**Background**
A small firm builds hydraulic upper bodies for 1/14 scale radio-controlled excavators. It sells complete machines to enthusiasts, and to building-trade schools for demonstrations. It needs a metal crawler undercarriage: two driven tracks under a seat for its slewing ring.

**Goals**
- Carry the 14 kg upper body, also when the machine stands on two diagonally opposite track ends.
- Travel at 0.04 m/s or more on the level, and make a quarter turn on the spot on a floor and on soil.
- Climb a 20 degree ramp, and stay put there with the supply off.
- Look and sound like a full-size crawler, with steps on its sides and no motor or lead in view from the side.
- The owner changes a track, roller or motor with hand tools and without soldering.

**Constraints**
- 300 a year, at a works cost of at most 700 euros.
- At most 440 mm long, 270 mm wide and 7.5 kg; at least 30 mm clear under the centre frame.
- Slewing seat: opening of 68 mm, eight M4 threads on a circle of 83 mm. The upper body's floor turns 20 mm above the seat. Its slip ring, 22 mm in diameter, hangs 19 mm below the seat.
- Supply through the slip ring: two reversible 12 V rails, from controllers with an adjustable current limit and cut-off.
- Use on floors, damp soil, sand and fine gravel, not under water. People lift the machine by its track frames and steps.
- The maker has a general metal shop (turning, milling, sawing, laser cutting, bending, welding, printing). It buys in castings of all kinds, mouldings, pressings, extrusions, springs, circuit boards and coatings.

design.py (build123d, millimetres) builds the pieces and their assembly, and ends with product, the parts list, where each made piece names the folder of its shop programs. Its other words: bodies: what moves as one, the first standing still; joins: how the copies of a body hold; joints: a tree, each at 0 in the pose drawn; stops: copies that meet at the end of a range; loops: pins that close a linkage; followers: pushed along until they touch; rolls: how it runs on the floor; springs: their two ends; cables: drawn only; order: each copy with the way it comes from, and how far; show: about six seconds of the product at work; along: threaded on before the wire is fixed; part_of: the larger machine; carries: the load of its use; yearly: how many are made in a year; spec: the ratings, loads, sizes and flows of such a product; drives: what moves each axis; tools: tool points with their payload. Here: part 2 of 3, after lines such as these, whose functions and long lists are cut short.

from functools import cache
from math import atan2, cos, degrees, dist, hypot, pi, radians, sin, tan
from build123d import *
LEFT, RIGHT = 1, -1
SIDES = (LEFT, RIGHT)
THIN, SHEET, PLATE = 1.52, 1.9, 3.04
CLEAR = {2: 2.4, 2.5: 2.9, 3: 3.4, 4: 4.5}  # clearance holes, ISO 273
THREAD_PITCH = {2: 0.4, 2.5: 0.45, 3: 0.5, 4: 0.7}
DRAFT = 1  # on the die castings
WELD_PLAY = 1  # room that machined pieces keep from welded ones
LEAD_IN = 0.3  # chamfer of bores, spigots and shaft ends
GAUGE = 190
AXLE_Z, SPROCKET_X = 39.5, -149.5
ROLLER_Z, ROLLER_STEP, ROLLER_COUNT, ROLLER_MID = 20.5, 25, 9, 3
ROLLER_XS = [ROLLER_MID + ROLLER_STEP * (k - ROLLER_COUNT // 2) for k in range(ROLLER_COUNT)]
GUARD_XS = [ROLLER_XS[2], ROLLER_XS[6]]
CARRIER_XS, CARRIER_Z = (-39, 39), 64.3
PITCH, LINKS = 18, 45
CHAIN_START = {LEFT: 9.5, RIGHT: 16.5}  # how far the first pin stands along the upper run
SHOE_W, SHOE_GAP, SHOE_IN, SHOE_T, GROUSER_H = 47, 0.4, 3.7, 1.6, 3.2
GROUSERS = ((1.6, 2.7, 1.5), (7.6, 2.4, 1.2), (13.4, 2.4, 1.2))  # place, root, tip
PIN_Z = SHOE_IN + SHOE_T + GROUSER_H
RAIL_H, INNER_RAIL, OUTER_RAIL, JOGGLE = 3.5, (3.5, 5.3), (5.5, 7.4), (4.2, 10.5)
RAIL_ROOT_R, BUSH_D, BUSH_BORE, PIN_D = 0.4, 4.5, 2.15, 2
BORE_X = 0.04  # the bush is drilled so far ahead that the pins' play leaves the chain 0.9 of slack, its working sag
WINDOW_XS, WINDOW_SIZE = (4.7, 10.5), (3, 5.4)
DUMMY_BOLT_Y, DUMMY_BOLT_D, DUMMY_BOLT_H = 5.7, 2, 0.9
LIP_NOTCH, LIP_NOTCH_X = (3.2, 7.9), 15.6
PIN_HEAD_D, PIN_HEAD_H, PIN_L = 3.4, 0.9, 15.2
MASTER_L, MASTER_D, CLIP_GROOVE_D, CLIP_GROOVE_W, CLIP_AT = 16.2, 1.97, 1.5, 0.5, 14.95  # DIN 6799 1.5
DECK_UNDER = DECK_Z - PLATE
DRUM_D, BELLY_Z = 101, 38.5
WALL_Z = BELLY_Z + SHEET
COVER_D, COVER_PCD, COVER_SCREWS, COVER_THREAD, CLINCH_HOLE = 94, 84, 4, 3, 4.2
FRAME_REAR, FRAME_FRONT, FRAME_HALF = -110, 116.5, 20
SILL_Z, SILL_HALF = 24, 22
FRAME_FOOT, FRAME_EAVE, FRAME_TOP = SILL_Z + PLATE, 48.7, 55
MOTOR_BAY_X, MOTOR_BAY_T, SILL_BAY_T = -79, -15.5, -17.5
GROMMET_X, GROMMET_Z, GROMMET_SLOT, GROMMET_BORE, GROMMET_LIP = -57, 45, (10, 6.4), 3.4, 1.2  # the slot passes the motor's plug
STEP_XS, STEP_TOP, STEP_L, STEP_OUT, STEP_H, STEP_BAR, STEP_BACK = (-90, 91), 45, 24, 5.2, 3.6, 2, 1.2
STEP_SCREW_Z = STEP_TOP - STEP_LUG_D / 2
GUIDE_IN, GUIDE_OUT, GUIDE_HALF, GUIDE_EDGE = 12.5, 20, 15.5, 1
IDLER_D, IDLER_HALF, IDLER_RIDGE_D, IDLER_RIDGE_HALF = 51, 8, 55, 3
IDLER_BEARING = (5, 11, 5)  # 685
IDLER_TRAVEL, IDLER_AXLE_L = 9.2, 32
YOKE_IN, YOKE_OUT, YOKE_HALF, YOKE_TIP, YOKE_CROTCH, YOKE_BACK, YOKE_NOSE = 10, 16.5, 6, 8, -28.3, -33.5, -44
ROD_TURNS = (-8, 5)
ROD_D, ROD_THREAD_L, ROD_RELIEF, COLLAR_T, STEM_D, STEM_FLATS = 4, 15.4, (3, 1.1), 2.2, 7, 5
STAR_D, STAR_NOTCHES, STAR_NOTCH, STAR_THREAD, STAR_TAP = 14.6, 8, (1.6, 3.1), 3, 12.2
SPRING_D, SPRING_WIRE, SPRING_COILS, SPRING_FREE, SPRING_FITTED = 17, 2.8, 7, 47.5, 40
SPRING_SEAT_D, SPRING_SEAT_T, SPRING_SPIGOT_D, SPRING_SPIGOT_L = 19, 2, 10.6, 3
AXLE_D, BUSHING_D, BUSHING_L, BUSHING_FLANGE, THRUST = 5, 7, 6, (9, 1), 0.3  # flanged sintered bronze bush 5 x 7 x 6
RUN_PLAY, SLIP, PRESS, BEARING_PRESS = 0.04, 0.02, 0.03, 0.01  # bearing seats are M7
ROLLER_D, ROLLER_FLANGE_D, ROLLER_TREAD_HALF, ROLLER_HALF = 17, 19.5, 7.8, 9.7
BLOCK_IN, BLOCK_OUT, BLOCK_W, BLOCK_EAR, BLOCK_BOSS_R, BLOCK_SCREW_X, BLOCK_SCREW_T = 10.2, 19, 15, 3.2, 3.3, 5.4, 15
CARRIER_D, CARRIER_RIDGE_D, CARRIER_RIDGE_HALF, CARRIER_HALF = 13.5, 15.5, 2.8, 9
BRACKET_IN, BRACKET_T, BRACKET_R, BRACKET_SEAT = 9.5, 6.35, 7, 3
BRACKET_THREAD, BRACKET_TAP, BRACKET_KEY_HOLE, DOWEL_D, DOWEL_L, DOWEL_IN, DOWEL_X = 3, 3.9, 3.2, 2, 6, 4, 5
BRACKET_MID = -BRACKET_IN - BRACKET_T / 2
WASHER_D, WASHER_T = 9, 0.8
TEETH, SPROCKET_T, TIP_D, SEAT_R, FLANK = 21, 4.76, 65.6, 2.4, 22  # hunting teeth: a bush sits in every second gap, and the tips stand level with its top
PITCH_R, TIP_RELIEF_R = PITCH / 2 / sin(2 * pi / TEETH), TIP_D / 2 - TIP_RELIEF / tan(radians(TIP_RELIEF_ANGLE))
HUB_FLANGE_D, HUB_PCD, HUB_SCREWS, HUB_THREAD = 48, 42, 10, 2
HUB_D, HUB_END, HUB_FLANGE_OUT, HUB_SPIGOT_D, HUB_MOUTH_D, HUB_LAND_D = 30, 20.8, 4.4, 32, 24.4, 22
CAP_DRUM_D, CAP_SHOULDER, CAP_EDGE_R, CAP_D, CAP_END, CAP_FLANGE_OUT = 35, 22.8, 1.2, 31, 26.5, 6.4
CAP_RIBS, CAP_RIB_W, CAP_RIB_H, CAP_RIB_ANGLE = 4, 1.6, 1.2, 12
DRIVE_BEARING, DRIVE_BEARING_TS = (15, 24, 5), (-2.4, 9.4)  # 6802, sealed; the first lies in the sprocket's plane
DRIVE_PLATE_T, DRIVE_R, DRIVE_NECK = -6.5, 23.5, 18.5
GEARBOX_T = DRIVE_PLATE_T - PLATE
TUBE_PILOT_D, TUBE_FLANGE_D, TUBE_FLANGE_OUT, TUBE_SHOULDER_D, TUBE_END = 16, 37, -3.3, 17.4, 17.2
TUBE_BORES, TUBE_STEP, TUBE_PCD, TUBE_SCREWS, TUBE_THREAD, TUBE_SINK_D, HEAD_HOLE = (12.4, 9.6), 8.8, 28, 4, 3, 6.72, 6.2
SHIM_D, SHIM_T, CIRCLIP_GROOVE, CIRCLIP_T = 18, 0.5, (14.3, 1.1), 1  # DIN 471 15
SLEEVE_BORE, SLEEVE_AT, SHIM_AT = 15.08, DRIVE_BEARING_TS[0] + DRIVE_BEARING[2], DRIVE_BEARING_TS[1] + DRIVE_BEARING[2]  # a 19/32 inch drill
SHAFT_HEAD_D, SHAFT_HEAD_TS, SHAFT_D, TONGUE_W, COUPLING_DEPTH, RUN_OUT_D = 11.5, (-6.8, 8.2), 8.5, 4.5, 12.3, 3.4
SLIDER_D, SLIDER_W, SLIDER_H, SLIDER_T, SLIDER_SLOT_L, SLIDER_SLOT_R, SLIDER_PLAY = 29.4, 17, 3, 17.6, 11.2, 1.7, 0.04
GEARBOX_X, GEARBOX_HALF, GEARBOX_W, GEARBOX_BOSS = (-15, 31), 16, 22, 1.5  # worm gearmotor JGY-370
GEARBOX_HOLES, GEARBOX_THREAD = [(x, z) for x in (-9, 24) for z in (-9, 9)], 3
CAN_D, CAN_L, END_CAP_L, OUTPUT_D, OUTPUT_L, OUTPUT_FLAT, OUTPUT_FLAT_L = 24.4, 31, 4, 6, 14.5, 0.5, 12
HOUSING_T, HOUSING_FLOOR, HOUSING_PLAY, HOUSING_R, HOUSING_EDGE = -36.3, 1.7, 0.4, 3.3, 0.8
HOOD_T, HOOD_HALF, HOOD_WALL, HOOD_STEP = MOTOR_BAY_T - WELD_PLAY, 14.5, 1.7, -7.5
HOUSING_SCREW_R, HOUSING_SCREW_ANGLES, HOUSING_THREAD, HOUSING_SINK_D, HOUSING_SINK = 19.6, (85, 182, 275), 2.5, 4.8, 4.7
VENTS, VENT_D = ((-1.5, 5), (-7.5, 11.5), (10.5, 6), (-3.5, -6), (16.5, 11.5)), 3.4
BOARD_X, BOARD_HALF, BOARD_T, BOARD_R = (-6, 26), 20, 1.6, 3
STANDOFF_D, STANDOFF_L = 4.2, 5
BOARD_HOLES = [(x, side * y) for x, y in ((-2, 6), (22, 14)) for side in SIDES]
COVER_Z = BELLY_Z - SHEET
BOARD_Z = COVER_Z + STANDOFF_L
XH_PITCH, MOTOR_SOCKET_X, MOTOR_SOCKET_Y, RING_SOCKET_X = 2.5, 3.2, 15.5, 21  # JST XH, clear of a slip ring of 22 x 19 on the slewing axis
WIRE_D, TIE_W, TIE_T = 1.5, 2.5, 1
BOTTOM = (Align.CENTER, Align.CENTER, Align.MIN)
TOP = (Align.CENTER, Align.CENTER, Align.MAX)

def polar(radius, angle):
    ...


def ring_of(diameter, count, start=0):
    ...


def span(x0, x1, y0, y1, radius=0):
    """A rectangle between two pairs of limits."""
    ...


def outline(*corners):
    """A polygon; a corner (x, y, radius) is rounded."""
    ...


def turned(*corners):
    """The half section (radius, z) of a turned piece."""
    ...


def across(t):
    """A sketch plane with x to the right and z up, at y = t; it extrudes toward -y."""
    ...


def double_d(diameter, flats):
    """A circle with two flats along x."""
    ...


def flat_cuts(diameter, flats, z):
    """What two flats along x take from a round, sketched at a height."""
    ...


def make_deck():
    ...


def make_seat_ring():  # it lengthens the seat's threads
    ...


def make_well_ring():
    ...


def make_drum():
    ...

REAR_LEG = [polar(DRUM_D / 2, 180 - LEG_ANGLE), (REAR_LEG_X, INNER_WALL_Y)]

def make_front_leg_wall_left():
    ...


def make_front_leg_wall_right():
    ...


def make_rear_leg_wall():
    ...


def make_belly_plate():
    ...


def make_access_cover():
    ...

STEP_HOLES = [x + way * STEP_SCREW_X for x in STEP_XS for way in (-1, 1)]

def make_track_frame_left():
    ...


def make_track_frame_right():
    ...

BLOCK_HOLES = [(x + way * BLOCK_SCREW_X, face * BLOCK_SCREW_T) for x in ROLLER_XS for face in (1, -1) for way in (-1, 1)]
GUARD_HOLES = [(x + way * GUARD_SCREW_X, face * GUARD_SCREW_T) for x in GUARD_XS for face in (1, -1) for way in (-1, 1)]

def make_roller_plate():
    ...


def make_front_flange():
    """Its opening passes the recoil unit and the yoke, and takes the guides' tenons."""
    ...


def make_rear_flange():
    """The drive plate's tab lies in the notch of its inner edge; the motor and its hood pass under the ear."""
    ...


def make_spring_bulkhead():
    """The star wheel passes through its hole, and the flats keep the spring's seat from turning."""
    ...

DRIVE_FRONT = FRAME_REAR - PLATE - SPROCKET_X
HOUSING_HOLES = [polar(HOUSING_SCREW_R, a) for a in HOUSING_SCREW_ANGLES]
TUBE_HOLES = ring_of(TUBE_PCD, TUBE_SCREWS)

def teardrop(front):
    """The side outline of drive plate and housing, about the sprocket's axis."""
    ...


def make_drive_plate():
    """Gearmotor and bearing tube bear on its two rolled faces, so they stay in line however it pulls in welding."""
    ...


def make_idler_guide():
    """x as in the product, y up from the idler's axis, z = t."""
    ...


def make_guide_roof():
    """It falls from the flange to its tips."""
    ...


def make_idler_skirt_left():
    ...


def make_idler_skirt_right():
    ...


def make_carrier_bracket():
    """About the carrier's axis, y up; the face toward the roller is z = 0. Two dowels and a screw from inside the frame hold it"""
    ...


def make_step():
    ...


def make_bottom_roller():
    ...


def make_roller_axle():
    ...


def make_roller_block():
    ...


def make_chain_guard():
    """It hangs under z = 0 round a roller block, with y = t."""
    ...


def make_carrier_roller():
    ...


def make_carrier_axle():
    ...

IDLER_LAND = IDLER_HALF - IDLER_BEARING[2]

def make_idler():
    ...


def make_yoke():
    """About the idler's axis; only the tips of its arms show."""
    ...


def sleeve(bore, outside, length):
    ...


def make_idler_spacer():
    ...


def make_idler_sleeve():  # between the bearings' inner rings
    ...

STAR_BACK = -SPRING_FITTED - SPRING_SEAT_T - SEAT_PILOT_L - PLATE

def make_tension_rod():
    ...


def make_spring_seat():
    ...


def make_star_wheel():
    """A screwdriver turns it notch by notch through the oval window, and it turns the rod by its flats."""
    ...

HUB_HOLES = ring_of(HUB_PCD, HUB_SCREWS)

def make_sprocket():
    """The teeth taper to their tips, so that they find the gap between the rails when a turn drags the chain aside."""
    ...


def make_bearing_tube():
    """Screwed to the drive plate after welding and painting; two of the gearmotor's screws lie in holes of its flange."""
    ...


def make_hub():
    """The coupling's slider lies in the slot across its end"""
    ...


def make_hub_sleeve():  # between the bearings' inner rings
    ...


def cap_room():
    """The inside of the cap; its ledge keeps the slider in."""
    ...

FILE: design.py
def cap_casting():
    """A drum with a stepped end and four ribs, on a flange that the sprocket's screws hold."""
    drum, end, flange = CAP_DRUM_D / 2, CAP_D / 2, HUB_FLANGE_D / 2
    rib = turned((end - 1, CAP_FLANGE_OUT), (drum + CAP_RIB_H, CAP_FLANGE_OUT), (drum + CAP_RIB_H, CAP_SHOULDER + 0.6, 2), (end + CAP_RIB_H, CAP_SHOULDER + CAP_RIB_H), (end + CAP_RIB_H, CAP_END - 0.4, 0.5), (end - 1, CAP_END - 0.4))
    with BuildPart() as part:
        revolve(turned((0, CAP_END), (end, CAP_END, 0.8), (end, CAP_SHOULDER), (drum, CAP_SHOULDER, CAP_EDGE_R), (drum, CAP_FLANGE_OUT, 0.6), (flange, CAP_FLANGE_OUT, 0.5), (flange, HUB_FLANGE_OUT), (0, HUB_FLANGE_OUT)))
        for k in range(CAP_RIBS):
            extrude(Rot(0, 0, 360 * k / CAP_RIBS) * rib, CAP_RIB_W / 2, both=True)
        revolve(turned(*cap_room()), mode=Mode.SUBTRACT)
    return part.part


@cache
def make_hub_cap():
    with BuildPart() as part:
        add(cap_casting())
        with Locations(*HUB_HOLES):
            Hole(CLEAR[HUB_THREAD] / 2)
    return part.part


SHAFT_END = SLIDER_T + SLIDER_H
COUPLING_R, COUPLING_FLAT = (OUTPUT_D + RUN_PLAY) / 2, (OUTPUT_D + RUN_PLAY) / 2 - OUTPUT_FLAT
COUPLING_FLAT_W = 2 * (COUPLING_R**2 - COUPLING_FLAT**2) ** 0.5


def shaft_section():
    stem, head, (back, neck) = SHAFT_D / 2, SHAFT_HEAD_D / 2, SHAFT_HEAD_TS
    return [(0, SHAFT_END), (stem - LEAD_IN, SHAFT_END), (stem, SHAFT_END - LEAD_IN), (stem, neck, 0.4), (head - LEAD_IN, neck), (head, neck - LEAD_IN), (head, back + LEAD_IN), (head - LEAD_IN, back), (0, back)]


def coupling_bore():
    """For the gearmotor's 6 mm D shaft; the cutter runs out at both ends of the flat, which so bears over its whole width."""
    with BuildSketch() as sketch:
        Circle(COUPLING_R)
        add(span(COUPLING_FLAT, OUTPUT_D, -OUTPUT_D, OUTPUT_D), mode=Mode.SUBTRACT)
        with Locations((COUPLING_FLAT - RUN_OUT_D / 2, 0)):
            SlotCenterToCenter(COUPLING_FLAT_W, RUN_OUT_D, rotation=90)
    return sketch.sketch


@cache
def make_sprocket_shaft():
    """It carries torque only: its head slides onto the gearmotor's shaft, and its tongue stands in the slider."""
    back = SHAFT_HEAD_TS[0]
    with BuildPart() as part:
        revolve(turned(*shaft_section()))
        extrude(Plane.XY.offset(back) * coupling_bore(), COUPLING_DEPTH, mode=Mode.SUBTRACT)
        with Locations((0, 0, back)):
            Cone(COUPLING_R + LEAD_IN, 0, COUPLING_R + LEAD_IN, align=BOTTOM, mode=Mode.SUBTRACT)
        extrude(Rot(0, 0, 90) * flat_cuts(SHAFT_D, TONGUE_W, SLIDER_T), SLIDER_H, mode=Mode.SUBTRACT)
    return part.part


def slider_slot():
    return span(-TONGUE_W / 2 - SLIDER_PLAY, TONGUE_W / 2 + SLIDER_PLAY, -SLIDER_SLOT_L / 2, SLIDER_SLOT_L / 2, SLIDER_SLOT_R)


@cache
def make_coupling_slider():
    """The middle of an Oldham coupling: it slides one way in the hub and the other way on the shaft's tongue, and so takes up 0.4 of offset."""
    with BuildPart() as part:
        extrude(double_d(SLIDER_D, SLIDER_W), SLIDER_H)
        extrude(slider_slot(), SLIDER_H, mode=Mode.SUBTRACT)
    return part.part


HOOD_REAR, HOOD_FRONT, HOOD_STEP_T = DRIVE_FRONT - WELD_PLAY, MOTOR_BAY_X - WELD_PLAY - SPROCKET_X, SILL_BAY_T - WELD_PLAY


def housing_outline():
    with BuildSketch() as sketch:
        add(teardrop(HOOD_REAR))
        add(outline((HOOD_REAR, -HOOD_HALF), (HOOD_FRONT, -HOOD_HALF, HOUSING_R), (HOOD_FRONT, HOOD_HALF, HOUSING_R), (HOOD_REAR, HOOD_HALF)))
    return sketch.sketch


def gearbox_pocket():
    half = GEARBOX_HALF + HOUSING_PLAY
    return span(GEARBOX_X[0] - HOUSING_PLAY, GEARBOX_X[1] + HOUSING_PLAY, -half, half, HOUSING_R)


def housing_room():
    """The gearbox's pocket and the can's."""
    with BuildSketch() as sketch:
        add(gearbox_pocket())
        add(span(0, HOOD_FRONT - HOOD_WALL, HOOD_WALL - HOOD_HALF, HOOD_HALF - HOOD_WALL, HOUSING_R))
    return sketch.sketch


@cache
def make_drive_housing_left():
    """About the sprocket's axis, with y = t. The hood closes round the can, and is stepped back from the roller plate."""
    with BuildPart() as part:
        extrude(across(GEARBOX_T) * housing_outline(), GEARBOX_T - HOUSING_T)
        chamfer(part.faces().sort_by(Axis.Y)[0].edges().filter_by(lambda edge: edge.bounding_box().min.X < 0), HOUSING_EDGE)
        for t, top in ((HOOD_T, DRIVE_R), (HOOD_STEP_T, HOOD_STEP)):
            extrude(across(GEARBOX_T) * span(HOOD_REAR, HOOD_FRONT, -DRIVE_R, top), GEARBOX_T - t, mode=Mode.SUBTRACT)
        extrude(across(GEARBOX_T) * housing_room(), GEARBOX_T - HOUSING_T - HOUSING_FLOOR, mode=Mode.SUBTRACT)
        extrude(across(GEARBOX_T - LEAD_IN) * gearbox_pocket(), -2 * LEAD_IN, taper=-45, mode=Mode.SUBTRACT)
        with Locations(across(HOUSING_T)):
            with Locations(*HOUSING_HOLES):
                CounterBoreHole(CLEAR[HOUSING_THREAD] / 2, HOUSING_SINK_D / 2, HOUSING_SINK)
            with Locations(*VENTS):
                Hole(VENT_D / 2, HOUSING_FLOOR)
    return part.part


@cache
def make_drive_housing_right():
    return mirror(make_drive_housing_left(), Plane.XZ)


# ---------------------------------------------------------------- chain
def rail_wedges():
    """Both joggled rails with their draft, before their ends are rounded."""
    rear, front = -RAIL_H - 1, PITCH + RAIL_H + 1
    plan = outline((rear, INNER_RAIL[0]), (JOGGLE[1], INNER_RAIL[0], 0.5), (JOGGLE[1], OUTER_RAIL[0], 0.5), (front, OUTER_RAIL[0]),
                   (front, OUTER_RAIL[1]), (JOGGLE[0], OUTER_RAIL[1], 0.5), (JOGGLE[0], INNER_RAIL[1], 0.5), (rear, INNER_RAIL[1]))
    with BuildPart() as part:
        extrude(Plane.XY.offset(-SHOE_IN) * plan, SHOE_IN + RAIL_H + 1, taper=DRAFT)
        mirror(about=Plane.XZ)
    return part.part


def link_casting():
    start, end, sole = SHOE_GAP / 2, PITCH - SHOE_GAP / 2, -SHOE_IN - SHOE_T
    with BuildPart() as rails:
        with BuildSketch(Plane.XZ):
            with Locations((PITCH / 2, 0)):
                SlotCenterToCenter(PITCH, 2 * RAIL_H)
            add(span(start, LIP_NOTCH_X, -SHOE_IN, 0))
        extrude(amount=OUTER_RAIL[1], both=True)
        add(rail_wedges(), mode=Mode.INTERSECT)
    with BuildPart() as roots:
        extrude(Plane.XY.offset(sole) * span(-PITCH, 2 * PITCH, -SHOE_W / 2, SHOE_W / 2), SHOE_T)
        add(rail_wedges())
        fillet([e for wire in roots.faces().filter_by(Axis.Z).sort_by(Axis.Z)[1].inner_wires() for e in wire.edges()], RAIL_ROOT_R)
        extrude(Plane.XY.offset(-SHOE_IN) * span(start, LIP_NOTCH_X, -SHOE_W / 2, SHOE_W / 2), 2 * RAIL_ROOT_R, mode=Mode.INTERSECT)
    with BuildPart() as part:
        with BuildSketch(Plane.XZ) as shoe:
            add(outline((start, -SHOE_IN), (start + 0.05, sole), (end - 0.05, sole), (end, -SHOE_IN)))
            for x, root, tip in GROUSERS:
                add(outline((x - root / 2, sole), (x - tip / 2, -PIN_Z), (x + tip / 2, -PIN_Z), (x + root / 2, sole)))
            fillet([v for v in shoe.sketch_local.vertices() if abs(v.Y - sole) < 0.01 and 1 < v.X < PITCH - 1], 0.5)
        extrude(amount=SHOE_W / 2, both=True)
        extrude(Plane.XY.offset(-SHOE_IN) * span(-1, PITCH + 1, -SHOE_W / 2, SHOE_W / 2), SHOE_IN - PIN_Z - 1, taper=DRAFT, mode=Mode.INTERSECT)
        with BuildSketch(Plane.XY.offset(-SHOE_IN)):
            with Locations(*[(x, 0) for x in WINDOW_XS]):
                RectangleRounded(*WINDOW_SIZE, 0.8)
            for side in SIDES:
                add(span(LIP_NOTCH_X, PITCH + 2, side * LIP_NOTCH[0], side * LIP_NOTCH[1], 0.5))
        extrude(amount=SHOE_IN - PIN_Z, mode=Mode.SUBTRACT)
        with Locations(*[(x, side * DUMMY_BOLT_Y, sole) for x in WINDOW_XS for side in SIDES]):
            Cylinder(DUMMY_BOLT_D / 2, DUMMY_BOLT_H, align=TOP)
        add([rails.part, roots.part])
        with BuildSketch(Plane.XZ):
            Circle(BUSH_D / 2)
            add(outline((start, 0), (start, -SHOE_IN), (BUSH_D / 2 + 0.1, -SHOE_IN), (BUSH_D / 2, 0)))
        extrude(amount=INNER_RAIL[0] + 0.5, both=True)
    return part.part


@cache
def make_track_link():
    with BuildPart() as part:
        add(link_casting())
        with Locations(Plane.XZ):
            with Locations((BORE_X, 0)):
                Hole(BUSH_BORE / 2)
            with Locations((PITCH, 0)):
                Hole(PIN_D / 2)
    return part.part


def pin_head():
    return [(0, PIN_HEAD_H), (PIN_HEAD_D / 2, PIN_HEAD_H, 0.5), (PIN_HEAD_D / 2, 0)]


@cache
def make_track_pin():
    """Knurled under its head."""
    r = (PIN_D + PRESS) / 2
    with BuildPart() as part:
        revolve(turned(*pin_head(), (r, 0), (r, 0.3 - PIN_L), (r - 0.2, -PIN_L), (0, -PIN_L)))
    return part.part


@cache
def make_master_pin():
    r, groove = MASTER_D / 2, CLIP_GROOVE_D / 2
    with BuildPart() as part:
        revolve(turned(*pin_head(), (r, 0), (r, -CLIP_AT), (groove, -CLIP_AT), (groove, -CLIP_AT - CLIP_GROOVE_W), (r, -CLIP_AT - CLIP_GROOVE_W), (r, 0.2 - MASTER_L), (r - 0.2, -MASTER_L), (0, -MASTER_L)))
    return part.part


def pin_line(idler_x):
    """The line of the pins round the wheels, clockwise from the sprocket's top: its length, and the point at any length along it."""
    wheels = [(SPROCKET_X, AXLE_Z, PITCH_R), *[(x, CARRIER_Z, CARRIER_D / 2 + RAIL_H + 0.2) for x in CARRIER_XS], (idler_x, AXLE_Z, hypot(IDLER_D / 2 + RAIL_H, PITCH / 2)),
              (ROLLER_XS[-1] + PITCH, ROLLER_Z, ROLLER_Z - PIN_Z), (ROLLER_XS[0] - PITCH, ROLLER_Z, ROLLER_Z - PIN_Z)]
    pairs = list(zip(wheels, wheels[1:] + wheels[:1]))
    runs = [(dist(a[:2], b[:2]) ** 2 - (a[2] - b[2]) ** 2) ** 0.5 for a, b in pairs]
    leaves = [atan2(b[1] - a[1], b[0] - a[0]) + atan2(run, a[2] - b[2]) for (a, b), run in zip(pairs, runs)]
    wraps = [(out - on) % (2 * pi) * b[2] for (_, b), out, on in zip(pairs, leaves, leaves[1:] + leaves[:1])]

    def point(along):
        along %= sum(runs) + sum(wraps)
        for (a, b), run, normal, wrap in zip(pairs, runs, leaves, wraps):
            if along <= run:
                return a[0] + a[2] * cos(normal) + along * sin(normal), a[1] + a[2] * sin(normal) - along * cos(normal)
            along -= run
            if along <= wrap or b is wheels[0]:
                return b[0] + b[2] * cos(normal - along / b[2]), b[1] + b[2] * sin(normal - along / b[2])
            along -= wrap

    return sum(runs) + sum(wraps), point


@cache
def chain(start):
    """With the first pin so far along the line: where the spring puts the idler, and each pin's x and z."""
    idler_x = SPROCKET_X + (LINKS - TEETH / 2) * PITCH / 2
    for _ in range(6):
        (length, point), along, pins = pin_line(idler_x), start, []
        for _ in range(LINKS):
            pins.append(point(along))
            along += PITCH
            for _ in range(4):
                along += PITCH - dist(pins[-1], point(along))
        idler_x += (along - start - length) / 2
    return idler_x, pins


def headings(pins):
    return [degrees(atan2(b[1] - a[1], b[0] - a[0])) for a, b in zip(pins, pins[1:] + pins[:1])]


def pin_angle(pin):
    """About the sprocket's axis, from +x toward +z."""
    return degrees(atan2(pin[1] - AXLE_Z, pin[0] - SPROCKET_X))


def wraps(pins):
    """The last pin on the sprocket, the first and the last on the idler, and the first on the sprocket."""
    on_idler = [k for k, (x, _) in enumerate(pins) if x > IDLER_X]
    return -1, on_idler[0], on_idler[-1], min(k for k, (x, _) in enumerate(pins) if x < SPROCKET_X and k > 0)


IDLER_X = chain(CHAIN_START[LEFT])[0]
PINS = {side: chain(CHAIN_START[side])[1] for side in SIDES}
WRAPS = {side: wraps(PINS[side]) for side in SIDES}
SPRING_FRONT = IDLER_X + YOKE_NOSE - ROD_TURNS[1] * THREAD_PITCH[ROD_D] - COLLAR_T
SPRING_REAR, STAR_X = SPRING_FRONT - SPRING_FITTED, SPRING_FRONT + STAR_BACK
BULKHEAD_X = SPRING_REAR - SPRING_SEAT_T - PLATE


@cache
def make_recoil_spring():
    return sleeve(SPRING_D - 2 * SPRING_WIRE, SPRING_D, SPRING_FITTED)


# ---------------------------------------------------------------- junction board
def socket_pins(count):
    return [XH_PITCH * (k - (count - 1) / 2) for k in range(count)]


SOCKET_HOLES = [(MOTOR_SOCKET_X, side * MOTOR_SOCKET_Y + y) for side in SIDES for y in socket_pins(2)] + [(RING_SOCKET_X, y) for y in socket_pins(4)]


@cache
def make_junction_board():
    with BuildPart() as part:
        extrude(span(*BOARD_X, -BOARD_HALF, BOARD_HALF, BOARD_R), BOARD_T)
        with Locations(*BOARD_HOLES):
            Hole(3.2 / 2)
        with Locations(*SOCKET_HOLES):
            Hole(1 / 2)
    return part.part


# ---------------------------------------------------------------- bought parts
CAP_HEADS = {2: (3.8, 2, 1.5), 2.5: (4.5, 2.5, 2), 3: (5.5, 3, 2.5)}  # ISO 4762: head, height, key


def key_socket(key, top, depth):
    with BuildPart() as part:
        with BuildSketch(Plane.XY.offset(top)):
            RegularPolygon(key / 2, 6, major_radius=False)
        extrude(amount=-depth)
    return part.part


@cache
def make_cap_screw(size, length):
    head, height, key = CAP_HEADS[size]
    with BuildPart() as part:
        revolve(turned((0, height), (head / 2 - 0.2, height), (head / 2, height - 0.2), (head / 2, 0), (size / 2, 0), (size / 2, -length), (0, -length)))
        add(key_socket(key, height, height * 0.55), mode=Mode.SUBTRACT)
    return part.part


@cache
def make_button_screw(length):  # ISO 7380 M3
    with BuildPart() as part:
        revolve(turned((0, 1.65), (1.3, 1.65), (2.3, 1), (2.85, 0.25), (2.85, 0), (1.5, 0), (1.5, -length), (0, -length)))
        add(key_socket(2, 1.65, 1), mode=Mode.SUBTRACT)
    return part.part


@cache
def make_countersunk_screw(length):  # ISO 10642 M3
    with BuildPart() as part:
        revolve(turned((0, 0), (TUBE_SINK_D / 2, 0), (1.5, 1.5 - TUBE_SINK_D / 2), (1.5, -length), (0, -length)))
        add(key_socket(2, 0, 1.1), mode=Mode.SUBTRACT)
    return part.part


@cache
def make_hexagon_screw(length):  # ISO 4017 M3
    with BuildPart() as part:
        with BuildSketch():
            RegularPolygon(5.5 / 2, 6, major_radius=False)
        extrude(amount=2)
        Cylinder(1.5, length, align=TOP)
    return part.part


@cache
def make_washer():  # ISO 7093 M3
    return sleeve(3.2, WASHER_D, WASHER_T)


@cache
def make_clinch_nut():  # M3
    with BuildPart() as part:
        Cylinder(6.3 / 2, 1.5, align=BOTTOM)
        Cylinder(CLINCH_HOLE / 2, 0.9, align=TOP)
        Hole(COVER_THREAD / 2)
    return part.part


@cache
def make_bracket_dowel():  # ISO 2338 m6
    with BuildPart() as part:
        Cylinder(DOWEL_D / 2, DOWEL_L, align=BOTTOM)
        chamfer(part.edges().filter_by(GeomType.CIRCLE), 0.2)
    return part.part


@cache
def make_idler_axle():  # ISO 2338 h8: it slips through yoke and bearings, and the guides keep it in
    with BuildPart() as part:
        Cylinder(IDLER_BEARING[0] / 2, IDLER_AXLE_L, align=BOTTOM)
        chamfer(part.edges().filter_by(GeomType.CIRCLE), 0.5)
    return part.part


@cache
def make_inner_ring(bore, outside, width):
    return sleeve(bore, bore + 0.32 * (outside - bore), width)


@cache
def make_outer_ring(bore, outside, width):
    shield, race = bore / 2 + 0.17 * (outside - bore), bore / 2 + 0.34 * (outside - bore)
    with BuildPart() as part:
        revolve(turned((shield, 0.3), (race, 0.3), (race, 0), (outside / 2, 0), (outside / 2, width), (race, width), (race, width - 0.3), (shield, width - 0.3)))
    return part.part


@cache
def make_bush():  # sold s7, for a reamed seat
    bore, body, rim, under = AXLE_D / 2, (BUSHING_D + PRESS) / 2, BUSHING_FLANGE[0] / 2, BUSHING_L - BUSHING_FLANGE[1]
    with BuildPart() as part:
        revolve(turned((bore, 0), (body, 0), (body, under), (rim, under), (rim, BUSHING_L), (bore, BUSHING_L)))
    return part.part


@cache
def make_hub_shim():
    return sleeve(DRIVE_BEARING[0] + 0.1, SHIM_D, SHIM_T)


@cache
def make_hub_circlip():  # DIN 471 15
    bore, lugs = CIRCLIP_GROOVE[0] / 2, [(8.7, 2.6), (8.7, -2.6)]
    with BuildPart() as part:
        with BuildSketch():
            with Locations((-0.5, 0)):
                Circle(bore + 1.7)
            with Locations(*lugs):
                Circle(1.7)
                Circle(0.85, mode=Mode.SUBTRACT)
            Circle(bore, mode=Mode.SUBTRACT)
            add(span(0, 2 * bore, -0.8, 0.8), mode=Mode.SUBTRACT)
        extrude(amount=CIRCLIP_T)
    return part.part


@cache
def make_standoff():
    return sleeve(3, STANDOFF_D, STANDOFF_L)


@cache
def make_clip():  # DIN 6799 1.5
    with BuildPart() as part:
        add(sleeve(CLIP_GROOVE_D, 4, 0.4))
        extrude(outline((0, 0.55), (2.5, 1), (2.5, -1), (0, -0.55)), 0.4, mode=Mode.SUBTRACT)
    return part.part


@cache
def make_grommet():
    """Slit, so that it goes round the leads behind their plug; the slit is drawn shut"""
    with BuildPart() as part:
        with BuildSketch(Plane.XY.offset(-GROMMET_LIP), Plane.XY.offset(SHEET)):
            SlotOverall(*(size + 2 * GROMMET_LIP for size in GROMMET_SLOT))
        extrude(amount=GROMMET_LIP)
        with BuildSketch():
            SlotOverall(*GROMMET_SLOT)
        extrude(amount=SHEET)
        Hole(GROMMET_BORE / 2)
    return part.part


@cache
def make_cable_tie():
    """Drawn tight round a pair of leads, which lie one above the other."""
    with BuildPart() as part:
        with BuildSketch():
            SlotOverall(2 * WIRE_D + 0.1 + 2 * TIE_T, WIRE_D + 2 * TIE_T, rotation=90)
            add(span(-2, 2, WIRE_D, WIRE_D + 3.5, 0.5))
            SlotOverall(2 * WIRE_D + 0.1, WIRE_D, rotation=90, mode=Mode.SUBTRACT)
        extrude(amount=TIE_W)
    return part.part


CAN_T, CAN_END, OUTPUT_IN, GEARBOX_TAP = -GEARBOX_BOSS - GEARBOX_W / 2, GEARBOX_X[1] + CAN_L, 10, 7


@cache
def make_gearmotor():
    """About its output shaft, on the plane of its four feet; y is outward. Its leads leave a potted cap over brushes and tags."""
    with BuildPart() as part:
        extrude(across(-GEARBOX_BOSS) * span(*GEARBOX_X, -GEARBOX_HALF, GEARBOX_HALF, 3), GEARBOX_W)
        with Locations(Plane.XZ):
            with Locations(*GEARBOX_HOLES, (0, 0)):
                Cylinder(3.8, GEARBOX_BOSS, align=BOTTOM)
            with Locations(*GEARBOX_HOLES):
                Cylinder(GEARBOX_THREAD / 2, GEARBOX_TAP, align=BOTTOM, mode=Mode.SUBTRACT)
            Cylinder(OUTPUT_D / 2 + 0.02, OUTPUT_IN + 0.1, align=BOTTOM, mode=Mode.SUBTRACT)
        with Locations(Pos(GEARBOX_X[1], CAN_T) * Rot(0, 90, 0)):
            Cylinder(CAN_D / 2, CAN_L + END_CAP_L, align=BOTTOM)
    return part.part


@cache
def make_gearmotor_shaft():
    with BuildPart() as part:
        with Locations((0, 0, -OUTPUT_IN)):
            Cylinder(OUTPUT_D / 2, OUTPUT_IN + OUTPUT_L, align=BOTTOM)
        extrude(Plane.XY.offset(OUTPUT_L - OUTPUT_FLAT_L) * span(OUTPUT_D / 2 - OUTPUT_FLAT, 5, -3, 3), OUTPUT_L, mode=Mode.SUBTRACT)
    return part.part


SOCKET_MOUTH, SOCKET_BACK, SOCKET_H, PLUG_NOSE, PLUG_L = -9.2, -2.2, 6.1, -4, 7.6


def socket_width(count):
    return XH_PITCH * (count - 1) + 4.9


@cache
def make_motor_socket():  # JST S2B-XH-A, side entry, with its key slot
    half = socket_width(2) / 2
    with BuildPart() as part:
        extrude(span(SOCKET_MOUTH, SOCKET_BACK, -half, half), SOCKET_H)
        extrude(span(SOCKET_BACK, 1, -half, half), SOCKET_H / 2)
        extrude(Plane.XY.offset(0.9) * span(SOCKET_MOUTH, PLUG_NOSE, 0.75 - half, half - 0.75), 4.3, mode=Mode.SUBTRACT)
        extrude(Plane.XY.offset(5) * span(SOCKET_MOUTH, SOCKET_MOUTH + 3.5, -0.8, 0.8), 2, mode=Mode.SUBTRACT)
        with Locations(*[(0, y) for y in socket_pins(2)]):
            Box(0.64, 0.64, 3.2, align=TOP)
    return part.part


@cache
def make_motor_plug():  # JST XHP-2, drawn as it sits in the socket
    half = socket_width(2) / 2 - 0.75 + PRESS / 2
    with BuildPart() as part:
        extrude(Plane.XY.offset(0.9) * span(PLUG_NOSE - PLUG_L, PLUG_NOSE, -half, half), 4.3)
        extrude(Plane.XY.offset(5) * span(PLUG_NOSE - PLUG_L, SOCKET_MOUTH + 3.3, -0.7, 0.7), 1)
    return part.part


@cache
def make_ring_socket():  # JST B4B-XH-A, top entry, for the slip ring's plug
    half = socket_width(4) / 2
    with BuildPart() as part:
        extrude(span(-2.35, 3.4, -half, half), 7)
        extrude(Plane.XY.offset(1.8) * span(-1.6, 2.65, 0.75 - half, half - 0.75), 6, mode=Mode.SUBTRACT)
        extrude(Plane.XY.offset(3.5) * span(-3, 0, -0.8, 0.8), 4, mode=Mode.SUBTRACT)
        with Locations(*[(0, y, -3.2) for y in socket_pins(4)]):
            Box(0.64, 0.64, 9.6, align=BOTTOM)
    return part.part


# ---------------------------------------------------------------- places
def spot(side, x, t, z):
    return (x, side * (GAUGE / 2 + t), z)


def at(side, x=0, t=0, z=0):
    return Pos(*spot(side, x, t, z))


def facing(way):
    """Turns a piece's z toward +y or -y."""
    return Rot(-90 * way, 0, 0)


def upright(way):
    """The same, with the piece's y up."""
    return Location(Plane(origin=(0, 0, 0), x_dir=(-way, 0, 0), z_dir=(0, way, 0)))


def crosswise(side, x):
    """For a plate drawn in t and z, whose rear face stands at x."""
    return Location(Plane(origin=spot(side, x + (PLATE if side == RIGHT else 0), 0, 0), x_dir=(0, side, 0), z_dir=(side, 0, 0)))


def half_turn(face):
    return Rot(0, 0, 0 if face > 0 else 180)


def rear_leg(side):
    (x0, y0), (x1, y1) = REAR_LEG
    way = Vector(x1 - x0, side * (y1 - y0))
    return Location(Plane(origin=(x0, side * y0, WALL_Z), x_dir=way, z_dir=way.cross(Vector(0, 0, 1)))) * Pos(0, 0, -SHEET if side == LEFT else 0)


def hub_turn(side):
    """A tooth gap lies at the rearmost bush, and the cap's first rib points ahead."""
    bush, tooth = pin_angle(min(PINS[side])), 360 / TEETH
    return bush + tooth * round((CAP_RIB_ANGLE - bush) / tooth)


HUB_TURN = {side: hub_turn(side) for side in SIDES}


def on_hub(side, t=0):
    return at(side, SPROCKET_X, t, AXLE_Z) * Rot(0, -HUB_TURN[side], 0) * facing(side)


def link_places(side):
    return [Location(Plane(origin=spot(side, x, 0, z), x_dir=(cos(a), 0, sin(a)), z_dir=(sin(a), 0, -cos(a)))) for (x, z), a in zip(PINS[side], map(radians, headings(PINS[side])))]


def pin_place(side, k):
    """The pin in the fork of link k; all heads face the right side."""
    x, z = PINS[side][(k + 1) % LINKS]
    return at(side, x, 0, z) * facing(RIGHT) * Pos(0, 0, OUTER_RAIL[1])


MASTER = {side: WRAPS[side][3] for side in SIDES}  # the link whose fork takes the master pin
FACES = (1, -1)
DOWN, ALONG_ROD, BACKWARD = Rot(180, 0, 0), Rot(0, 90, 0) * Rot(0, 0, 90), Rot(0, -90, 0)
SOCKET_PLACES = [Pos(MOTOR_SOCKET_X, side * MOTOR_SOCKET_Y, BOARD_Z + BOARD_T) for side in SIDES]

if __name__ == "__main__":
    assembly = Compound(children=[
        Location((0, 0, 0)) * make_deck(),  # Deck-1
        Location((0, 0, DECK_UNDER - THIN)) * make_seat_ring(),  # Seat ring-1
        Location((0, 0, WALL_Z)) * make_well_ring(),  # Well ring-1
        Location((0, 0, WALL_Z)) * make_drum(),  # Drum-1
        Location((0, 0, WALL_Z)) * make_front_leg_wall_left(),  # Front leg wall left-1
        Location((0, 0, WALL_Z)) * make_front_leg_wall_right(),  # Front leg wall right-1
        *[rear_leg(s) * make_rear_leg_wall() for s in SIDES],  # Rear leg wall
        Location((0, 0, BELLY_Z)) * make_belly_plate(),  # Belly plate-1
        *[Pos(x, y, WALL_Z) * make_clinch_nut() for x, y in ring_of(COVER_PCD, COVER_SCREWS)],  # Cover nut
        Location((0, 0, COVER_Z)) * make_access_cover(),  # Access cover-1
        *[Pos(x, y, COVER_Z) * DOWN * make_button_screw(6) for x, y in ring_of(COVER_PCD, COVER_SCREWS)],  # Cover screw
        *[Pos(x, y, COVER_Z) * make_standoff() for x, y in BOARD_HOLES],  # Standoff
        Location((0, 0, BOARD_Z)) * make_junction_board(),  # Junction board-1
        *[Pos(x, y, BOARD_Z + BOARD_T) * make_button_screw(5) for x, y in BOARD_HOLES],  # Board screw
        *[place * make_motor_socket() for place in SOCKET_PLACES],  # Motor socket

        *[place * make_motor_plug() for place in SOCKET_PLACES],  # Motor plug
        Location((RING_SOCKET_X, 0, BOARD_Z + BOARD_T)) * make_ring_socket(),  # Slip ring socket-1
        at(LEFT) * make_track_frame_left(),  # Track frame left-1
        at(RIGHT) * make_track_frame_right(),  # Track frame right-1
        at(LEFT, z=SILL_Z) * make_roller_plate(),  # Roller plate-1
        at(RIGHT, z=FRAME_FOOT) * DOWN * make_roller_plate(),  # Roller plate-2
        *[crosswise(s, FRAME_FRONT) * make_front_flange() for s in SIDES],  # Front flange
        *[crosswise(s, FRAME_REAR - PLATE) * make_rear_flange() for s in SIDES],  # Rear flange
        *[crosswise(s, BULKHEAD_X) * make_spring_bulkhead() for s in SIDES],  # Spring bulkhead
        *[at(s, SPROCKET_X, t, AXLE_Z) * facing(RIGHT) * make_drive_plate() for s, t in ((LEFT, DRIVE_PLATE_T), (RIGHT, GEARBOX_T))],  # Drive plate
        *[at(s, SPROCKET_X, 0, AXLE_Z) * facing(s) * make_bearing_tube() for s in SIDES],  # Bearing tube
        *[at(s, SPROCKET_X + x, TUBE_FLANGE_OUT, AXLE_Z + z) * facing(s) * make_countersunk_screw(6) for s in SIDES for x, z in TUBE_HOLES],  # Tube screw
        *[at(s, z=AXLE_Z) * facing(f) * make_idler_guide() for s in SIDES for f in FACES],  # Idler guide
        *[at(s, z=AXLE_Z + GUIDE_HALF) * make_guide_roof() for s in SIDES],  # Guide roof
        *[at(s) * make_idler_skirt_left() for s in SIDES],  # Idler skirt left
        *[at(s) * make_idler_skirt_right() for s in SIDES],  # Idler skirt right
        *[at(s, x, -BRACKET_IN, CARRIER_Z) * upright(s) * make_carrier_bracket() for s in SIDES for x in CARRIER_XS],  # Carrier bracket
        *[at(s, x + way * DOWEL_X, BRACKET_MID, FRAME_TOP + DOWEL_IN) * DOWN * make_bracket_dowel() for s in SIDES for x in CARRIER_XS for way in (-1, 1)],  # Bracket dowel
        *[at(s, x, BRACKET_MID, FRAME_TOP - SHEET) * DOWN * make_button_screw(5) for s in SIDES for x in CARRIER_XS],  # Bracket screw
        *[at(s, x, FRAME_HALF, STEP_SCREW_Z) * upright(s) * make_step() for s in SIDES for x in STEP_XS],  # Step
        *[at(s, x, FRAME_HALF + STEP_BAR, STEP_SCREW_Z) * facing(s) * make_cap_screw(2, 4) for s in SIDES for x in STEP_HOLES],  # Step screw
        *[at(s, GROMMET_X, -FRAME_HALF, GROMMET_Z) * facing(s) * make_grommet() for s in SIDES],  # Grommet
        *[at(s, GROMMET_X, SHEET + GROMMET_LIP - FRAME_HALF, GROMMET_Z) * upright(s) * make_cable_tie() for s in SIDES],  # Cable tie
        *[at(s, x, 0, ROLLER_Z) * facing(LEFT) * make_bottom_roller() for s in SIDES for x in ROLLER_XS],  # Bottom roller
        *[at(s, x, 0, ROLLER_Z) * facing(f) * Pos(0, 0, ROLLER_HALF + THRUST - BUSHING_L) * make_bush() for s in SIDES for x in ROLLER_XS for f in FACES],  # Roller bush
        *[at(s, x, 0, ROLLER_Z) * facing(LEFT) * make_roller_axle() for s in SIDES for x in ROLLER_XS],  # Roller axle
        *[at(s, x, 0, SILL_Z) * half_turn(f) * make_roller_block() for s in SIDES for x in ROLLER_XS for f in FACES],  # Roller block
        *[at(s, x, t, SILL_Z - BLOCK_EAR) * DOWN * make_cap_screw(2, 6) for s in SIDES for x, t in BLOCK_HOLES],  # Block screw
        *[at(s, x, 0, SILL_Z) * half_turn(f) * make_chain_guard() for s in SIDES for x in GUARD_XS for f in FACES],  # Chain guard
        *[at(s, x, t, SILL_Z - BLOCK_EAR) * DOWN * make_cap_screw(2, 6) for s in SIDES for x, t in GUARD_HOLES],  # Guard screw
        *[at(s, x, 0, CARRIER_Z) * facing(s) * make_carrier_roller() for s in SIDES for x in CARRIER_XS],  # Carrier roller
        *[at(s, x, 0, CARRIER_Z) * facing(f) * Pos(0, 0, CARRIER_HALF + THRUST - BUSHING_L) * make_bush() for s in SIDES for x in CARRIER_XS for f in FACES],  # Carrier bush
        *[at(s, x, 0, CARRIER_Z) * facing(s) * make_carrier_axle() for s in SIDES for x in CARRIER_XS],  # Carrier axle
        *[at(s, x, -BRACKET_IN - BRACKET_T, CARRIER_Z) * facing(-s) * make_washer() for s in SIDES for x in CARRIER_XS],  # Carrier washer
        *[at(s, x, -BRACKET_IN - BRACKET_T - WASHER_T, CARRIER_Z) * facing(-s) * make_hexagon_screw(8) for s in SIDES for x in CARRIER_XS],  # Carrier screw
        *[at(s, IDLER_X, 0, AXLE_Z) * facing(LEFT) * make_idler() for s in SIDES],  # Idler
        *[at(s, IDLER_X, 0, AXLE_Z) * facing(f) * Pos(0, 0, IDLER_LAND) * make_outer_ring(*IDLER_BEARING) for s in SIDES for f in FACES],  # Idler bearing outer ring
        *[at(s, IDLER_X, 0, AXLE_Z) * facing(f) * Pos(0, 0, IDLER_LAND) * make_inner_ring(*IDLER_BEARING) for s in SIDES for f in FACES],  # Idler bearing inner ring
        *[at(s, IDLER_X, 0, AXLE_Z) * facing(f) * Pos(0, 0, IDLER_HALF) * make_idler_spacer() for s in SIDES for f in FACES],  # Idler spacer
        *[at(s, IDLER_X, 0, AXLE_Z) * facing(LEFT) * Pos(0, 0, -IDLER_LAND) * make_idler_sleeve() for s in SIDES],  # Idler sleeve
        *[at(s, IDLER_X, 0, AXLE_Z) * facing(LEFT) * Pos(0, 0, -IDLER_AXLE_L / 2) * make_idler_axle() for s in SIDES],  # Idler axle
        *[at(s, IDLER_X, 0, AXLE_Z) * make_yoke() for s in SIDES],  # Yoke
        *[at(s, SPRING_FRONT, 0, AXLE_Z) * ALONG_ROD * make_tension_rod() for s in SIDES],  # Tension rod
        *[at(s, SPRING_REAR, 0, AXLE_Z) * ALONG_ROD * make_spring_seat() for s in SIDES],  # Spring seat
        *[at(s, SPRING_REAR, 0, AXLE_Z) * ALONG_ROD * make_recoil_spring() for s in SIDES],  # Recoil spring
        *[at(s, STAR_X, 0, AXLE_Z) * ALONG_ROD * make_star_wheel() for s in SIDES],  # Star wheel
        *[at(s, STAR_X, 0, AXLE_Z) * BACKWARD * make_washer() for s in SIDES],  # Star washer
        *[at(s, STAR_X - WASHER_T, 0, AXLE_Z) * BACKWARD * make_cap_screw(STAR_THREAD, 12) for s in SIDES],  # Star screw
        *[at(s, SPROCKET_X, GEARBOX_T, AXLE_Z) * Rot(0 if s == LEFT else 180, 0, 0) * make_gearmotor() for s in SIDES],  # Gearmotor
        *[on_hub(s, GEARBOX_T) * make_gearmotor_shaft() for s in SIDES],  # Gearmotor shaft
        *[at(s, SPROCKET_X + x, DRIVE_PLATE_T, AXLE_Z + z) * facing(s) * make_cap_screw(3, 8) for s in SIDES for x, z in GEARBOX_HOLES],  # Gearmotor screw
        at(LEFT, SPROCKET_X, 0, AXLE_Z) * make_drive_housing_left(),  # Drive housing left-1
        at(RIGHT, SPROCKET_X, 0, AXLE_Z) * make_drive_housing_right(),  # Drive housing right-1
        *[at(s, SPROCKET_X + x, HOUSING_T + HOUSING_SINK, AXLE_Z + z) * facing(-s) * make_cap_screw(2.5, 25) for s in SIDES for x, z in HOUSING_HOLES],  # Housing screw
        *[on_hub(s, t) * make_outer_ring(*DRIVE_BEARING) for s in SIDES for t in DRIVE_BEARING_TS],  # Drive bearing outer ring
        *[on_hub(s, t) * make_inner_ring(*DRIVE_BEARING) for s in SIDES for t in DRIVE_BEARING_TS],  # Drive bearing inner ring
        *[at(s, SPROCKET_X, SLEEVE_AT, AXLE_Z) * facing(s) * make_hub_sleeve() for s in SIDES],  # Hub sleeve
        *[at(s, SPROCKET_X, SHIM_AT, AXLE_Z) * facing(s) * make_hub_shim() for s in SIDES],  # Hub shim
        *[at(s, SPROCKET_X, SHIM_AT + SHIM_T + 0.05, AXLE_Z) * facing(s) * make_hub_circlip() for s in SIDES],  # Hub circlip
        *[on_hub(s) * make_sprocket_shaft() for s in SIDES],  # Sprocket shaft
        *[on_hub(s, SLIDER_T) * make_coupling_slider() for s in SIDES],  # Coupling slider
        *[on_hub(s) * make_hub() for s in SIDES],  # Hub
        *[on_hub(s) * make_sprocket() for s in SIDES],  # Sprocket
        *[on_hub(s) * make_hub_cap() for s in SIDES],  # Hub cap
        *[on_hub(s, CAP_FLANGE_OUT) * Pos(x, y) * make_cap_screw(2, 8) for s in SIDES for x, y in HUB_HOLES],  # Sprocket screw
        *[place * make_track_link() for s in SIDES for place in link_places(s)],  # Track link
        *[pin_place(s, k) * make_track_pin() for s in SIDES for k in range(LINKS) if k != MASTER[s]],  # Track pin
        *[pin_place(s, MASTER[s]) * make_master_pin() for s in SIDES],  # Master pin
        *[pin_place(s, MASTER[s]) * Pos(0, 0, -CLIP_AT - 0.45) * make_clip() for s in SIDES],  # Master clip
    ])


# ---------------------------------------------------------------- product
PAINT, BLACK = "#3c3f42 paint", "blackened steel"
STEEL, TURNING, ALUMINIUM = "mild steel S235", "free-cutting steel 11SMnPb30", "aluminium 6061-T6"
MADE = {
    (STEEL, PAINT): ["Deck", "Seat ring", "Well ring", "Drum", "Front leg wall left", "Front leg wall right", "Rear leg wall", "Belly plate", "Access cover", "Track frame left", "Track frame right",
                     "Roller plate", "Front flange", "Rear flange", "Spring bulkhead", "Drive plate", "Idler guide", "Guide roof", "Idler skirt left", "Idler skirt right", "Carrier bracket"],
    (STEEL, BLACK): ["Star wheel"],
    ("zinc", PAINT): ["Roller block", "Chain guard", "Track link"],
    ("cast steel", PAINT): ["Step"],
    (TURNING, BLACK): ["Bottom roller", "Roller axle", "Carrier roller", "Carrier axle", "Idler", "Idler spacer", "Idler sleeve", "Spring seat", "Tension rod", "Bearing tube", "Hub", "Hub sleeve"],
    ("aluminium A356", PAINT): ["Hub cap"],
    (ALUMINIUM, PAINT): ["Drive housing left", "Drive housing right", "Yoke"],
    ("steel C45", BLACK): ["Sprocket", "Sprocket shaft", "Coupling slider"],
    ("stainless steel 304", "stainless steel"): ["Track pin", "Master pin"],
    ("spring steel", BLACK): ["Recoil spring"],
    ("FR4", "black plastic"): ["Junction board"],
}
# The screws of blocks, guards, carriers, star wheels and final drives go in with medium thread locker. Couplings and recoil units are greased.
BLACK_SCREWS = {"Cover screw": "ISO7380 M3x6", "Board screw": "ISO7380 M3x5", "Step screw": "ISO4762 M2x4", "Block screw": "ISO4762 M2x6", "Guard screw": "ISO4762 M2x6",
                "Carrier screw": "ISO4017 M3x8", "Gearmotor screw": "ISO4762 M3x8", "Housing screw": "ISO4762 M2.5x25", "Tube screw": "ISO10642 M3x6", "Star screw": "ISO4762 M3x12",
                "Bracket screw": "ISO7380 M3x5", "Sprocket screw": "ISO4762 M2x8"}
DRIVE_RPM, RATED_TORQUE, PEAK_TORQUE = 16, 1.5, 3
GEARMOTOR = f"worm gear motor JGY-370 12 V 500:1 {DRIVE_RPM} rpm unloaded, rated {RATED_TORQUE} N m at 0.6 A, {PEAK_TORQUE} N m at most, stall 2.3 A, D shaft {OUTPUT_D} x {OUTPUT_L}, with end cap and leads"
BUSH = {"bought": f"flanged sintered bronze bush {AXLE_D} x {BUSHING_D} x {BUSHING_L}, flange {BUSHING_FLANGE[0]} x {BUSHING_FLANGE[1]}", "material": "sintered bronze", "finish": "bronze", "grams": 0.9}
WASHER = {"bought": f"large washer ISO 7093 3.2 x {WASHER_D} x {WASHER_T}", "material": "steel", "finish": BLACK, "grams": 0.35}
PIECES = {
    **{name: {"folder": name.lower().replace(" ", "_"), "material": material, "finish": finish} for (material, finish), names in MADE.items() for name in names},
    **{name: {"bought": size, "finish": BLACK} for name, size in BLACK_SCREWS.items()},
    "Standoff": {"bought": f"STANDOFF M3x{STANDOFF_L}"},
    "Cover nut": {"bought": f"CLINCH M{COVER_THREAD}"},
    "Carrier washer": WASHER,
    "Star washer": WASHER,
    "Bracket dowel": {"bought": f"ISO2338 {DOWEL_D}x{DOWEL_L}"},
    "Cable tie": {"bought": f"cable tie {TIE_W} x 100", "material": "PA6", "finish": "black plastic", "grams": 0.1},
    "Idler axle": {"bought": f"ISO2338 {IDLER_BEARING[0]}x{IDLER_AXLE_L}"},
    "Master clip": {"bought": f"DIN6799 {CLIP_GROOVE_D}"},
    # All ball bearings are the sealed kind, 2RS.
    **{f"{use} bearing {ring} ring": {"bought": f"BEARING {size}"} for use, size in (("Idler", 685), ("Drive", 6802)) for ring in ("inner", "outer")},
    "Roller bush": BUSH,
    "Carrier bush": BUSH,
    "Hub shim": {"bought": f"shim ring {DRIVE_BEARING[0]} x {SHIM_D} x {SHIM_T}", "material": "steel", "finish": "steel", "grams": 0.3},
    "Hub circlip": {"bought": f"circlip DIN 471 {DRIVE_BEARING[0]} x {CIRCLIP_T}", "material": "spring steel", "finish": BLACK, "grams": 0.7, "flexible": True},
    "Grommet": {"bought": f"slit oval grommet for a {GROMMET_SLOT[0]} x {GROMMET_SLOT[1]} slot", "material": "rubber", "finish": "black rubber", "grams": 0.4},
    "Gearmotor": {"bought": GEARMOTOR, "material": "steel", "finish": "zinc steel", "grams": 158,
                  "threads": [{"male": False, "d": GEARBOX_THREAD, "pitch": THREAD_PITCH[GEARBOX_THREAD], "from": [x, 0, z], "to": [x, -GEARBOX_TAP, z]} for x, z in GEARBOX_HOLES]},
    "Gearmotor shaft": {"bought": GEARMOTOR, "material": "steel", "finish": "steel", "grams": 5},
    "Motor socket": {"bought": "socket JST S2B-XH-A 3 A", "material": "PA6", "finish": "white plastic", "grams": 0.3},
    "Motor plug": {"bought": "plug JST XHP-2 3 A", "material": "PA6", "finish": "white plastic", "grams": 0.2},
    "Slip ring socket": {"bought": "power inlet socket JST B4B-XH-A 12 V 3 A", "material": "PA6", "finish": "white plastic", "grams": 0.5},
}

ROD_THREAD = {"d": ROD_D, "pitch": THREAD_PITCH[ROD_D]}
PIECES["Tension rod"]["threads"] = [{"male": True, **ROD_THREAD, "from": [0, 0, COLLAR_T + ROD_RELIEF[1]], "to": [0, 0, COLLAR_T + ROD_THREAD_L]}]
PIECES["Yoke"]["threads"] = [{"male": False, **ROD_THREAD, "from": [YOKE_NOSE, 0, 0], "to": [YOKE_CROTCH, 0, 0]}]

X, Y, Z = [1, 0, 0], [0, 1, 0], [0, 0, 1]
NAME = {LEFT: "left", RIGHT: "right"}


def copies(piece, side, each, first=0, count=None):
    """The names of a side's copies of a piece, which has so many on each side."""
    return [f"{piece}-{SIDES.index(side) * each + k + 1}" for k in range(first, each if count is None else first + count)]


def copy(piece, side, each=1, k=0):
    return copies(piece, side, each)[k]


def every(piece, count):
    return [f"{piece}-{k + 1}" for k in range(count)]


def along_y(way):
    return [0, way, 0]


def put(names, way=None, travel=None, **more):
    return {"put": [names] if isinstance(names, str) else names, **({"from": way, "travel": travel} if way else {}), **more}


def link(side, k):
    return copy("Track link", side, LINKS, k % LINKS)


def pin(side, k):
    """The pin in the fork of link k."""
    k %= LINKS
    return copy("Master pin", side) if k == MASTER[side] else copy("Track pin", side, LINKS - 1, k - (k > MASTER[side]))


def pin_spot(side, k):
    """The middle of the bush of link k."""
    x, z = PINS[side][k % LINKS]
    return spot(side, x, 0, z)


def heading(side, k):
    x, z = polar(1, headings(PINS[side])[k % LINKS])
    return [x, 0, z]


def signed(angle):
    return (angle + 180) % 360 - 180


def bend(side, k):
    angles = headings(PINS[side])
    return signed(angles[(k - 1) % LINKS] - angles[k % LINKS])


def chain_tree(side):
    """Each pin with the link that it hangs on and the link that it carries, both ways from the sprocket to the idler."""
    _, front, _, rear = WRAPS[side]
    return [(k % LINKS, (k - 1) % LINKS, k % LINKS) for k in range(rear + 1, front + LINKS)] + [(k, k, k - 1) for k in range(rear, front, -1)]


def track_pose(side, travel):
    """All joints of a side when its chain has run so far."""
    n, pins, first = NAME[side], chain(CHAIN_START[side] + travel)[1], WRAPS[side][3]
    turns = [signed(a - b) for a, b in zip(headings(PINS[side]), headings(pins))]
    turn = (pin_angle(PINS[side][first]) - pin_angle(pins[first]) + 90) % 360 - 90
    pose = {f"{n} drive": turn, f"{n} mesh": signed(turns[first] - turn), f"{n} idler": degrees(travel / (IDLER_D / 2 + RAIL_H))}
    pose |= {f"{n} pin {k + 1}": signed(turns[child] - turns[parent]) for k, parent, child in chain_tree(side)}
    pose |= {f"{n} roller {k + 1}": degrees(2 * travel / ROLLER_D) for k in range(ROLLER_COUNT)}
    pose |= {f"{n} carrier {k + 1}": degrees(2 * travel / CARRIER_D) for k in range(len(CARRIER_XS))}
    return {name: round(value, 3) for name, value in pose.items()}


def hinge(name, on, moves, place, **more):
    return {"name": name, "type": "hinge", "on": on, "moves": moves, "at": list(place), "axis": Y, **more}


bodies, joints, joins, stops, springs, drives, loops, followers = {"frame": []}, [], [], [], [], [], [], []
frames, running_gear, final_drives, tracks = [], [], [], []

# The centre frame is TIG welded upside down, with its deck clamped to a flat plate; the rings' tabs stand in the belly.
LEG_WALLS = ["Front leg wall left-1", "Front leg wall right-1", *every("Rear leg wall", 2)]
joins += [[a, "Deck-1", "weld"] for a in ("Seat ring-1", "Well ring-1", "Drum-1", *LEG_WALLS)] + [[a, b, "weld"] for a in LEG_WALLS for b in ("Drum-1", "Belly plate-1")] + [["Drum-1", "Belly plate-1", "weld"]]
UP, BELOW, AHEAD, BEHIND = Z, [0, 0, -1], X, [-1, 0, 0]
joins += [[a, "Belly plate-1", "press"] for a in every("Cover nut", COVER_SCREWS)]
centre = [put("Deck-1"), put("Seat ring-1", BELOW, 10), put("Well ring-1", BELOW, 30), put("Drum-1", BELOW, 30), put(LEG_WALLS, BELOW, 30),
          {"group": "belly", "steps": [put("Belly plate-1"), put(every("Cover nut", COVER_SCREWS), UP, 5)]}, put("@belly", BELOW, 30)]
